**Hand-over after the customer visit: three-port cap for wide-mouth bottles**

The customer's labs feed, drain and monitor media, solvents and acids in GLS 80 glass bottles. They need a screw cap that leads three lines or probes into the bottle.

**Use**
- The cap moves from bottle to bottle with its lines connected. The lines must not wind up, and the cap must lift off complete.
- Ports can be aimed any way before tightening. From the thread's first bite to sealed takes less than one turn, by bare hand.
- Users sometimes push a tube in with the cap in their hand, at up to 20 N.
- It comes apart for brushing without tools.

**Must fit**
- Bottle: right-hand thread, three starts, 5 mm pitch, 79 to 80 mm across, starting 7 mm below the rim. The rim's crest is 72 mm across. A glass bead, 83 mm across, starts 30 mm below the rim; the shoulder is at 36 mm.
- One port for GL 32 screw joints and probes up to 20 mm; two for GL 18 joints and half-inch tube. Joint nuts are up to 40 and 25 mm across.

**Conditions**
- 0 to 110 °C, full vacuum to 0.5 bar overpressure. Autoclaving at 121 °C, closure slackened.
- Ethanol, bleach, solvents and strong acids. Nothing that touches the contents may swell or leach.

**Limits**
- At most 96 mm wide and 85 mm tall, so that capped bottles fit their trays and shelves. Under 200 g.
- 1,000 a year, at a works cost of no more than 180 dollars each.

Our works makes laboratory plastics in small lots. It has no profile cutters for round bottle threads, and assembly is by hand.

**Design reasoning**

**What the bottle and the bench demand**

- Sealing on a 72 mm circle, 0.5 bar lifts the cap with 0.05 × π/4 × 72² = 204 N. Full vacuum presses it down with about 407 N.
- I take 5 N m as a hard twist by hand. The thread's lead is 15 mm. With friction of 0.25 on the glass and 0.08 under the ring's shoulder, 1 N m gives about 1,000 / (39.5 × 0.31 + 36 × 0.08) = 66 N of clamp. So 5 N m gives 330 N, and with pressure 534 N. I design for 550 N.
- Off the bottle, 20 N on a port must not push the cap apart, yet a hand must be able to do so for cleaning.

**Keeping the lines from winding up**

1. *A ring that turns round a standing body.* A one-piece cap would twist three lines at every change. A swivel coupling on each port would cure that, but even 15 mm couplings would take the 73 mm closed height to 88 mm, over the limit. Lever clamps would have 8 mm a side between an 80 mm neck and the 96 mm limit, too little for a lever and hook. So a screw ring clamps a separate distributor body.

2. *PTFE body, polypropylene ring.* PTFE stands the whole chemical list, so the body alone is wetted. Stainless steel would weigh about 56 cm³ × 7.9 = 440 g in this shape. The dry ring can be cheaper polypropylene, which bears 121 °C when slack and slides well on PTFE.

**Three necks on one disc**

3. *Positions.* The large neck stands 18 mm off centre, the small ones 24.5 mm, at 120° to each other. The large neck's crests then reach 33.85 mm from the axis, just inside the 69 mm disc. Large and small axes are 36.9 mm apart, which leaves 4.4 mm between the largest nuts.

4. *Threads and bores.* The necks are 31.7 × 4 and 17.8 × 3 round threads, 27 and 19 mm high. Bores of 21 and 13 mm pass a 20 mm probe and 12.7 mm tube. They run straight through, so a brush passes along their whole length. The joints seal on the flat end faces.

5. *A proud disc.* The large nut reaches 38 mm from the axis, over the ring. The disc's top therefore stands 1.2 mm above the ring when slack and 2.0 mm when closed.

**A rim seal that never wets its rubber**

6. *Lip with an O-ring behind it.* A bare O-ring on the rim would meet the solvents. A solid PTFE face has no spring to follow creep and heat. So a PTFE lip 0.5 mm thick carries a bead with an R1 crest on the 72 mm circle, and a 68 × 4 mm O-ring lies behind it.

7. *Soft silicone, 40 Shore A.* A harder cord would squeeze less for the same hand torque. The groove is 3.4 mm wide, which is 15% squeeze; I estimate this at 1.5 N m, and 21% at 3 N m.

8. *A straight load path.* The ring's shoulder bears on the flange at a mean diameter of 72.7 mm, almost directly over the O-ring and bead. The 4 mm flange therefore sees little bending.

**Captive, but removable by hand**

9. *Three catches.* They stand in the ring's 69.6 mm opening, with tips on 67.4 mm, and reach 0.8 mm under the disc. A full bead would have to stretch 1.6 mm on 67.4 mm, or 2.4%. At 1,300 MPa that is 31 MPa, about polypropylene's yield. With three catches the ring bends between them instead, and the opening clears the disc by 0.3 mm a side to allow it.

10. *Slopes.* A 25° lead-in under the catches eases assembly. Matching 45° ramps on catches and disc let the body out again.

11. *Play.* The 67.2 mm waist has 0.2 mm on the diameter at the catches. End play is 0.8 mm, so the slack body turns freely. After the bead lands, the ring runs on for 19° before it clamps.

**The ring's thread and wall**

12. *Closing angle.* The ring's thread starts 18.25 mm below the rim. The bottle's begins at 7 mm, so closing takes 11.25 mm, or 270°. The 3.5° lead angle holds by friction.

13. *Clearing the glass.* The mouth lies 32.6 mm below the rim. An 84 mm recess, 4 mm deep, clears the bead, and a funnel leads the neck to the thread.

14. *Wall.* Under the flutes at the upper end of the thread, 1.65 mm remains outside the 80.4 mm roots. Direct tension is 550 / 425 mm² = 1.3 MPa; bending adds to it. How much, and whether polypropylene bears the sum at 110 °C without creeping too far, must be worked out before release. If it doesn't, the wall must grow outwards, for which the 96 mm limit leaves room. The band is 87 mm across, and 36 flutes give grip.

**Making 1,000 a year**

- **Ring:** injection moulded in one cavity. Turning it from 90 mm rod would waste most of the bar, against the cost aim. It is fed through a diaphragm in the opening, so the melt spreads evenly from the shoulder. The core unscrews while the flutes hold the ring, so the chamber above the thread is no wider than the 77.4 mm crests. The outside, the mouth and the chamber have 0.6° of draft. Milling out the diaphragm sizes the opening and catches.
- **Body:** PTFE can't be injection moulded, so it is machined from sintered rod. Ramp, waist, flange, groove and lip are turned in one chucking, which keeps them concentric. The necks are milled from the solid. Without profile cutters, a ball mill cuts their threads on five axes. A 0.7 mm relief at each foot gives the thread a run-out.
- **O-ring:** bought in a stock size.

**Putting it together**

1. Let the moulded ring finish shrinking, then mill its opening and gauge its thread.
2. Deburr and wash the body. Roll the O-ring over the lip into its groove, without twist.
3. Feed the body into the ring from below, necks first, with the large neck between two catches. Its crests reach 33.85 mm and the catch tips stand at 33.7 mm.
4. Tilt the body and press inside the lip until the disc has passed one catch after another.
5. Check that it turns, cap the necks and leak test on a master bottle.

**Check against the brief**

| Target | Verdict |
| --- | --- |
| Lines don't wind up; ports aim freely | Met while slack: the body turns without limit. To be tested: that it keeps its aim as the ring clamps |
| Lifts off complete | Met once the bottle is vented: the catches carry the body. Full vacuum holds the body on the rim with 407 N, so vent first |
| Under one turn | Met: about 270° from first bite |
| Bottle fit | Met at the glass bead, with 0.5 mm a side, and at the shoulder: mouth 32.6 mm below the rim, shoulder at 36 mm. Not shown at the thread: 80.4 mm roots leave 0.4 mm over an 80 mm bottle, and what moulding tolerance and shrinkage at 0 °C take of it is still to be worked out. If they take it all, the roots must be wider, and the wall must move outwards with them |
| Ports and nuts | Met: bores 21 and 13 mm; 4.4 mm between nuts |
| At most 96 × 85 mm | Met: 87 mm wide, 73 mm tall closed |
| Under 200 g | Met: 155 g |
| Contents touch nothing that swells or leaches | Met by material: only PTFE is wetted |
| Sealing by hand, 0 to 110 °C, vacuum to 0.5 bar | Not met hot under pressure, which takes a hard twist; the rest to be tested |
| 20 N push in the hand | To be tested; estimated hold is 26 N cold, at the worst sizes |
| Apart by hand | To be tested; estimated 75 to 110 N by thumb on the large neck, turned to a catch |
| Autoclave at 121 °C | To be tested, ring slack |
| 180 dollars | Not costed, the seal's new spring included; served by one single-cavity mould, no mould for the body and no separate retainer |

**Trade-offs**

- Heat takes squeeze from the seal. Hot work needs about 3 N m, and hot work under pressure about 5 N m, which is a hard twist. Creep is not yet known. A weaker twist could let hot acid out under pressure, so before release the solid O-ring must give way to a spring with more travel, tested hot until 3 N m holds 0.5 bar too. At 3 N m the solid O-ring is squeezed by 0.21 × 4 = 0.84 mm under 3 × 66 = 198 N, which is too little travel. Still to be worked out are how much travel heat, pressure and creep take together, which spring keeps the bead pressed over all of it from the same 198 N, and the groove and lip to suit. The model still has the solid O-ring.
- Torque sets the squeeze, and full vacuum can raise it, with 407 N against 198 N at 3 N m; there is no stop. This stays open: the new groove needs a stop that takes the load before spring or lip is crushed.
- The small necks have 1.4 mm of wall at the thread roots. At 75 N sideways on top, the foot sees 75 × 19 / 210 = 6.8 MPa, so they are no handles.
- Ball-milling the threads is slow, an estimated 39 minutes a body, or 650 hours for 1,000 a year. Whether the works has those hours free is still to be asked. Two profile cutters are the first tools to buy.

design.py (build123d, millimetres) builds the pieces and their assembly, and ends with product, the parts list, where each made piece names the folder of its shop programs. Its other words: bodies: what moves as one, the first standing still; joins: how the copies of a body hold; joints: a tree, each at 0 in the pose drawn; stops: copies that meet at the end of a range; order: each copy with the way it comes from, and how far; show: about six seconds of the product at work; yearly: how many are made in a year; spec: the ratings, loads, sizes and flows of such a product.

FILE: design.py
"""Three-neck distributor cap for GLS 80 bottles: a PTFE body that swivels in a PP screw ring."""

import math
from typing import NamedTuple

from build123d import *


# Screw ring; z = 0 is its mouth
RING_H = 44
BAND_D, BAND_H, BAND_EDGE, LEDGE_R = 87, 10.5, 0.1, 0.5
RIB_D, RIB_EDGE = 85.5, 1.5  # at the ribs' foot; the draft takes them to 84.8
FLUTES, FLUTE_R, FLUTE_DEPTH = 36, 7.5, 0.7
SHOULDER_EDGE = 2
DRAFT = 0.6  # on band, flutes and bores
SHOULDER_T, INSIDE_R = 3, 0.6
MOUTH_D, MOUTH_H, FUNNEL_H = 84, 4, 6  # clears the bottle's bead, and leads its neck to the thread
GLS_D, GLS_CREST_D, GLS_PITCH, GLS_STARTS = 80.4, 77.4, 5, 3  # GLS 80 cap thread, right hand; its ridges back the skirt
POURING_H = 7  # a GLS 80 bottle's thread begins under its pouring ring
CLOSING = 270  # degrees from the thread's first catch to the seal
RUN_OUT = 3  # the thread ends this far under the bottle's rim

# Distributor body; z = 0 is the disc's top face
DISC_D, DISC_PROUD, DISC_EDGE = 69, 1.2, 0.4
FLANGE_D, FLANGE_T, FLANGE_EDGE = 76.5, 4, 0.4
ORING_D, CORD = 68, 4  # soft silicone, 40 Shore A: the seal's spring, never wetted
GROOVE_W = 3.4  # the O-ring is squeezed 15% with the cap closed at 1.5 N m, and 21% at 3 N m
LIP_D, LIP_T = 75, 0.5  # elastic sealing lip
COVE_D, COVE_R = 64.8, 1  # round root of the lip, open to a brush once the O-ring is out
BEAD_R, BEAD_H, BEAD_SLOPE = 1, 0.5, 30  # seals along a line on the GLS 80 rim, under the O-ring
BORE_LEAD, BORE_SLOPE, BORE_EDGE = 0.5, 30, 0.3  # lead-in at each mouth, and the broken edge below
FLANK = 30  # DIN 168-1 round thread, each side
RELIEF, FOOT_R = 0.7, 0.3  # rounded run-out for the thread cutter at each neck's foot

# Swivel: the body hangs on three catches in the ring's opening, which flexes to let them pass
# A thumb on the large neck, turned to a catch, tips it out for cleaning; it goes back in tilted, with that neck between two catches
OPENING_D = 69.6  # clears the disc, so that the ring can flex between its catches
CATCHES, CATCH, CATCH_SPAN, CATCH_END_R = 3, 0.8, 25, 5  # number, reach under the disc, degrees, blend
RAMP = 45  # for the way out, under the disc and on top of the catches
LEAD_SLOPE, LEAD_H = 25, 1.8  # for the way in, under the catches
SIDE_PLAY, END_PLAY = 0.2, 0.8


def tan(degrees):
    return math.tan(math.radians(degrees))


CEILING = RING_H - SHOULDER_T
CATCH_D = DISC_D - 2 * CATCH
CATCH_Z = RING_H - (OPENING_D - CATCH_D) / 2 / tan(RAMP)
DISC_Z = RING_H + DISC_PROUD
WAIST_D = CATCH_D - SIDE_PLAY
RAMP_Z = CATCH_Z - DISC_Z + CATCH / tan(RAMP)
WAIST_Z = RAMP_Z - (DISC_D - WAIST_D) / 2 / tan(RAMP)
FLANGE_Z = CEILING - END_PLAY - DISC_Z
GROOVE_Z = FLANGE_Z - FLANGE_T
LIP_Z = GROOVE_Z - GROOVE_W
UNDER_Z = LIP_Z - LIP_T
BEAD_Z = UNDER_Z - BEAD_H
SEAL_D = ORING_D + CORD
BEAD_APEX = BEAD_H + BEAD_R / math.cos(math.radians(BEAD_SLOPE)) - BEAD_R
BEAD_FOOT = 2 * BEAD_APEX / tan(BEAD_SLOPE)
GLS_LEAD = GLS_STARTS * GLS_PITCH
RIM_Z = DISC_Z + END_PLAY + BEAD_Z  # the bottle's rim in the closed ring
GLS_FROM = RIM_Z - POURING_H - GLS_LEAD * CLOSING / 360
GLS_TO = RIM_Z - RUN_OUT


class Neck(NamedTuple):
    d: float  # over the crests
    pitch: float
    depth: float
    crest_r: float
    root_r: float
    crest_z: float  # height of the lowest crest on the outward side
    chamfer: float
    height: float
    bore: float
    offset: float  # from the cap's axis
    angles: tuple


# GL 32 and GL 18 necks, DIN 168-1; the small ones pass 1/2 inch tubes
GL32 = Neck(d=31.7, pitch=4, depth=1.35, crest_r=1, root_r=0.6, crest_z=0.5, chamfer=1.5, height=27, bore=21, offset=18, angles=(0,))
GL18 = Neck(d=17.8, pitch=3, depth=1, crest_r=0.75, root_r=0.5, crest_z=2.3, chamfer=0.9, height=19, bore=13, offset=24.5, angles=(120, 240))
NECKS = (GL32, GL18)

RING_TURN, BODY_TURN = 8, 107
UP = (Align.CENTER, Align.CENTER, Align.MIN)


def lean(height):
    """What the draft takes off a radius over that height."""
    return height * tan(DRAFT)


def moulded_ring():
    """The ring as its mould forms it, with the catches' bead all round the opening."""
    with BuildPart() as ring:
        # Skirt: hollow flutes between rounded ribs
        for z in (BAND_H, RING_H):
            rib_r = RIB_D / 2 - lean(z - BAND_H)
            with BuildSketch(Plane.XY.offset(z)) as grip:
                Circle(rib_r)
                with PolarLocations(rib_r - FLUTE_DEPTH + FLUTE_R, FLUTES):
                    Circle(FLUTE_R, mode=Mode.SUBTRACT)
                fillet(grip.vertices(), RIB_EDGE)
        loft(ruled=True)
        # Rounded shoulder, into which the flutes run out
        with BuildSketch(Plane.XZ) as outline:
            Polygon((0, 0), (BAND_D / 2, 0), (rib_r, RING_H), (0, RING_H), align=None)
            fillet(outline.vertices().group_by(Axis.Y)[-1].sort_by(Axis.X)[-1], SHOULDER_EDGE)
        revolve(axis=Axis.Z, mode=Mode.INTERSECT)
        # Plain band
        Cone(BAND_D / 2, BAND_D / 2 - lean(BAND_H), BAND_H, align=UP)
        ledge = ring.faces().filter_by(Plane.XY).sort_by(Axis.Z)[1]
        fillet(ledge.inner_wires()[0].edges(), LEDGE_R)
        ledge = ring.faces().filter_by(Plane.XY).sort_by(Axis.Z)[1]
        fillet(ledge.outer_wire().edges(), BAND_EDGE)
        # Mouth, thread, chamber and opening; the core unscrews, so the chamber is no wider than the crests
        with BuildSketch(Plane.XZ) as room:
            throat, chamber = MOUTH_H + FUNNEL_H, GLS_TO + (GLS_D - GLS_CREST_D) / 2
            Polygon(
                (0, 0), (MOUTH_D / 2 + lean(MOUTH_H), 0), (MOUTH_D / 2, MOUTH_H),
                (GLS_D / 2 + lean(GLS_FROM - throat), throat), (GLS_D / 2, GLS_FROM), (GLS_D / 2, GLS_TO),
                (GLS_CREST_D / 2, chamber), (GLS_CREST_D / 2 - lean(CEILING - chamber), CEILING),
                (CATCH_D / 2 + LEAD_H * tan(LEAD_SLOPE), CEILING), (CATCH_D / 2, CEILING + LEAD_H),
                (CATCH_D / 2, RING_H), (0, RING_H), align=None,
            )
            for z in (MOUTH_H, GLS_TO, CEILING):
                fillet(room.vertices().filter_by_position(Axis.Y, z, z).sort_by(Axis.X)[-1], INSIDE_R)
        revolve(axis=Axis.Z, mode=Mode.SUBTRACT)
    return ring.part


def make_screw_ring():
    blank = moulded_ring()
    arc = CenterArc((0, 0), OPENING_D / 2 - CATCH_END_R, CATCH_SPAN / 2, 360 / CATCHES - CATCH_SPAN)
    with BuildPart() as ring:
        add(blank)
        # The opening, which leaves three catches of the bead
        with BuildSketch(Plane.XY.offset(RING_H)):
            for k in range(CATCHES):
                SlotArc(arc.rotate(Axis.Z, k * 360 / CATCHES), 2 * CATCH_END_R)
        extrude(amount=-SHOULDER_T, mode=Mode.SUBTRACT)
        with Locations((0, 0, CATCH_Z)):
            Cone(CATCH_D / 2, OPENING_D / 2, RING_H - CATCH_Z, align=UP, mode=Mode.SUBTRACT)
    return ring.part


def threaded_neck(neck):
    """A solid neck on z = 0: a core with a round ridge wound on it, trimmed at foot and top."""
    core_r, apex_r = neck.d / 2 - neck.depth, neck.d / 2 + neck.crest_r
    sunk_r, base_r = core_r - 0.3, core_r - 0.02  # the root fillets end just inside the core
    half = (apex_r - base_r) * tan(FLANK)
    wide = 0.47 * neck.pitch  # short of the next turn
    start = neck.crest_z - neck.pitch
    turns = math.ceil(neck.height / neck.pitch) + 2
    with BuildPart() as turn:
        with BuildLine():
            Helix(neck.pitch, neck.pitch, core_r)
        with BuildSketch(Plane.XZ) as tooth:
            Polygon((sunk_r, -wide), (base_r, -wide), (base_r, -half), (apex_r, 0), (base_r, half), (base_r, wide), (sunk_r, wide), align=None)
            fillet(tooth.vertices().group_by(lambda v: abs(v.Y))[1], neck.root_r)
            fillet(tooth.vertices().sort_by(Axis.X)[-1], neck.crest_r)
        sweep(is_frenet=True)
    with BuildPart() as stub:
        with Locations((0, 0, start - neck.pitch)):
            Cylinder(core_r, (turns + 2) * neck.pitch, rotation=(0, 0, 90), align=UP)
        with Locations([(0, 0, start + k * neck.pitch) for k in range(turns)]):
            add(turn.part)
        with BuildSketch(Plane.YZ):
            top_r = neck.d / 2 - neck.chamfer
            Polygon((0, RELIEF), (apex_r, RELIEF), (apex_r, neck.height - (apex_r - top_r)), (top_r, neck.height), (0, neck.height), align=None)
        revolve(axis=Axis.Z, mode=Mode.INTERSECT)
        # Foot, as thick as the core and rounded into the disc
        with BuildSketch(Plane.YZ) as foot:
            Polygon((0, -FOOT_R), (apex_r, -FOOT_R), (apex_r, 0), (core_r, 0), (core_r, RELIEF), (0, RELIEF), align=None)
            fillet(foot.vertices().sort_by_distance((core_r, 0))[0], FOOT_R)
        revolve(axis=Axis.Z)
        split(bisect_by=Plane.XY)
    return stub.part


def make_distributor_body():
    stubs = [(neck, angle, threaded_neck(neck)) for neck in NECKS for angle in neck.angles]
    with BuildPart() as body:
        # Bead, sealing lip, O-ring groove, flange, waist, ramp and disc
        # The lip lies flat, as turned and as closed at 1.5 N m; off the bottle the O-ring flares it by 0.3
        with BuildSketch(Plane.XZ) as section:
            Polygon(
                (0, UNDER_Z), ((SEAL_D - BEAD_FOOT) / 2, UNDER_Z), (SEAL_D / 2, UNDER_Z - BEAD_APEX), ((SEAL_D + BEAD_FOOT) / 2, UNDER_Z),
                (LIP_D / 2, UNDER_Z), (LIP_D / 2, LIP_Z), (ORING_D / 2, LIP_Z), (ORING_D / 2, GROOVE_Z),
                (FLANGE_D / 2, GROOVE_Z), (FLANGE_D / 2, FLANGE_Z), (WAIST_D / 2, FLANGE_Z), (WAIST_D / 2, WAIST_Z),
                (DISC_D / 2, RAMP_Z), (DISC_D / 2, -DISC_EDGE), (DISC_D / 2 - DISC_EDGE, 0), (0, 0), align=None,
            )
            fillet(section.vertices().sort_by(Axis.Y)[0], BEAD_R)
            chamfer(section.vertices().group_by(Axis.X)[-1], FLANGE_EDGE)
            with Locations((ORING_D / 2, LIP_Z + COVE_R)):
                SlotOverall(ORING_D - COVE_D, 2 * COVE_R, mode=Mode.SUBTRACT)
        revolve(axis=Axis.Z)
        # Necks and their bores
        for neck, angle, stub in stubs:
            r = neck.bore / 2
            with PolarLocations(neck.offset, 1, angle):
                add(stub)
                with Locations((0, 0, neck.height)):
                    CounterSinkHole(r, r + BORE_LEAD * tan(BORE_SLOPE), counter_sink_angle=2 * BORE_SLOPE)
                with Locations((0, 0, UNDER_Z)):
                    Cone(r + BORE_EDGE, r, BORE_EDGE, align=UP, mode=Mode.SUBTRACT)
    return body.part


def make_o_ring():
    with BuildPart() as o_ring:
        Torus(SEAL_D / 2, CORD / 2)
    return o_ring.part


if __name__ == "__main__":
    assembly = Compound(children=[
        Location((0, 0, 0), (0, 0, RING_TURN)) * make_screw_ring(),  # Screw ring-1
        Location((0, 0, DISC_Z), (0, 0, BODY_TURN)) * make_distributor_body(),  # Distributor body-1
        Location((0, 0, DISC_Z + GROOVE_Z - GROOVE_W / 2)) * make_o_ring(),  # O-ring-1
    ])

RING, BODY, SEAL = "Screw ring-1", "Distributor body-1", "O-ring-1"
BAR = 0.5  # overpressure in the bottle
GRIP = [RIB_D / 2, 0, (BAND_H + RING_H) / 2]
# The core forms three starts, lead 15, crests at GLS_CREST_D; the thread is listed by pitch and drawn plain at its roots
BOTTLE_THREAD = {"male": False, "d": GLS_D, "pitch": GLS_PITCH, "starts": GLS_STARTS, "from": [0, 0, GLS_FROM], "to": [0, 0, GLS_TO]}


def on_axis(neck, angle, z):
    """A point on a neck's axis, in the body's own frame."""
    return [neck.offset * math.cos(math.radians(angle)), neck.offset * math.sin(math.radians(angle)), z]


def posed(neck, angle, z):
    """The same point in the assembled cap."""
    return on_axis(neck, angle + BODY_TURN, z + DISC_Z)


product = {
    "name": "Three-neck distributor cap for GLS 80 bottles",
    "yearly": 1000,
    "pieces": {
        "Screw ring": {"folder": "screw_ring", "material": "PP", "finish": "#214291 plastic", "threads": [BOTTLE_THREAD]},
        "Distributor body": {
            "folder": "distributor_body", "material": "PTFE", "finish": "white plastic",
            "threads": [
                {"male": True, "d": n.d, "pitch": n.pitch, "from": on_axis(n, a, n.height), "to": on_axis(n, a, RELIEF)}
                for n in NECKS for a in n.angles
            ],
        },
        "O-ring": {"bought": f"ORING {ORING_D}x{CORD} VMQ 40 Shore A", "material": "silicone", "finish": "red rubber"},
    },
    "bodies": {"ring": [RING], "distributor": [BODY, SEAL]},
    "joins": [[BODY, RING, "snap"]],  # the catches only keep the body captive; it still swivels, and presses out again
    # The ring also screws onto the bottle, whose rim then clamps the swivel; no bottle is drawn, so neither is a joint
    "joints": [{"name": "swivel", "type": "turn-slide", "on": "ring", "moves": "distributor", "at": [0, 0, RING_H], "axis": [0, 0, 1], "range": [0, END_PLAY]}],
    "order": [
        {"group": "distributor", "steps": [{"put": [BODY]}, {"put": [SEAL], "from": [0, 0, -1], "travel": 10}]},
        {"put": ["@distributor"]},
        {"put": [RING], "from": [0, 0, 1], "travel": 75},
    ],
    "stops": [
        {"joint": "swivel.slide", "at": 0, "between": [BODY, RING]},
        {"joint": "swivel.slide", "at": END_PLAY, "between": [BODY, RING]},
    ],
    "show": [
        {"move": {"swivel.turn": 240}, "seconds": 2.5},
        {"move": {"swivel.turn": 120}, "seconds": 1.5},
        {"move": {"swivel.slide": END_PLAY}, "seconds": 0.5},
        {"move": {"swivel.slide": 0, "swivel.turn": 0}, "seconds": 1.5},
    ],
    "spec": {
        "size": [BAND_D, BAND_D, DISC_Z + GL32.height],
        "grams": 155,
        "mates": [[BODY, "GL32 neck"], [BODY, "GL18 neck"]],
        "wetted": [BODY],
        "meets": ["water", "ethanol", "bleach", "solvents", "acids", "autoclave"],
        "range_c": [0, 121],  # 110 in service; 121 only in the autoclave, with the ring slack
        "bar": BAR,
        "loads": [{"on": BODY, "newtons": 550, "way": [0, 0, 1], "at": [0, 0, DISC_Z + UNDER_Z]}],  # 5 N m on the ring, and the pressure
        "flows": [
            {"of": "water", "bar": BAR, "in": posed(n, a, UNDER_Z + 1), "out": posed(n, a, n.height - 1), "bore": n.bore - 0.1}
            for n in NECKS for a in n.angles
        ],
        "acts": [
            {"act": "lift", "mate": "GLS 80 bottle", "from": 0, "to": 40, "grip": RING, "at": GRIP, "by": ["weight"],
             "curve": [[0, 0], [1, 1.5], [40, 1.5]], "source": "worked"},
            {"act": "screw cap close", "mate": "GLS 80 bottle", "from": 0, "to": CLOSING, "grip": RING, "at": GRIP, "hold": BODY,
             "by": [[RING, BODY], [SEAL, BODY], "thread friction on the bottle"],
             "curve": [[0, 20], [CLOSING - 31, 50], [CLOSING - 12, 100], [CLOSING - 6, 1500], [CLOSING, 3000]], "source": "worked"},
            {"act": "aim the necks", "joint": "swivel.turn", "from": 0, "to": 120, "grip": BODY, "at": posed(GL32, 0, GL32.height / 2), "hold": RING,
             "by": [[BODY, RING]], "curve": [[0, 0], [2, 7], [5, 6], [120, 6]], "source": "worked"},
            {"act": "push a tube in", "mate": "12 mm tube", "from": 0, "to": 150, "grip": BODY, "at": posed(GL18, 120, GL18.height), "hold": BODY,
             "by": ["cone of the slack screw joint"], "curve": [[0, 0], [3, 10], [8, 6], [150, 6]], "source": "usual values"},
            {"act": "fitting nut", "mate": "GL18 cap", "from": 0, "to": 720, "grip": BODY, "at": posed(GL18, 120, GL18.height), "hold": BODY,
             "by": ["seat ring on the neck's end face"], "curve": [[0, 10], [630, 20], [690, 200], [720, 500]], "source": "usual values"},
            {"act": "screw cap on the large neck", "mate": "GL32 cap", "from": 0, "to": 720, "grip": BODY, "at": posed(GL32, 0, GL32.height), "hold": BODY,
             "by": ["liner on the neck's end face"], "curve": [[0, 20], [660, 40], [700, 400], [720, 1000]], "source": "usual values"},
            {"act": "screw cap open", "mate": "GLS 80 bottle", "from": CLOSING, "to": 0, "grip": RING, "at": GRIP, "hold": BODY,
             "by": [[RING, BODY], [SEAL, BODY], "thread friction on the bottle"],
             "curve": [[CLOSING, 1500], [CLOSING - 6, 750], [CLOSING - 12, 60], [CLOSING - 31, 40], [0, 20]], "source": "worked; half the closing torque"},
        ],
    },
}
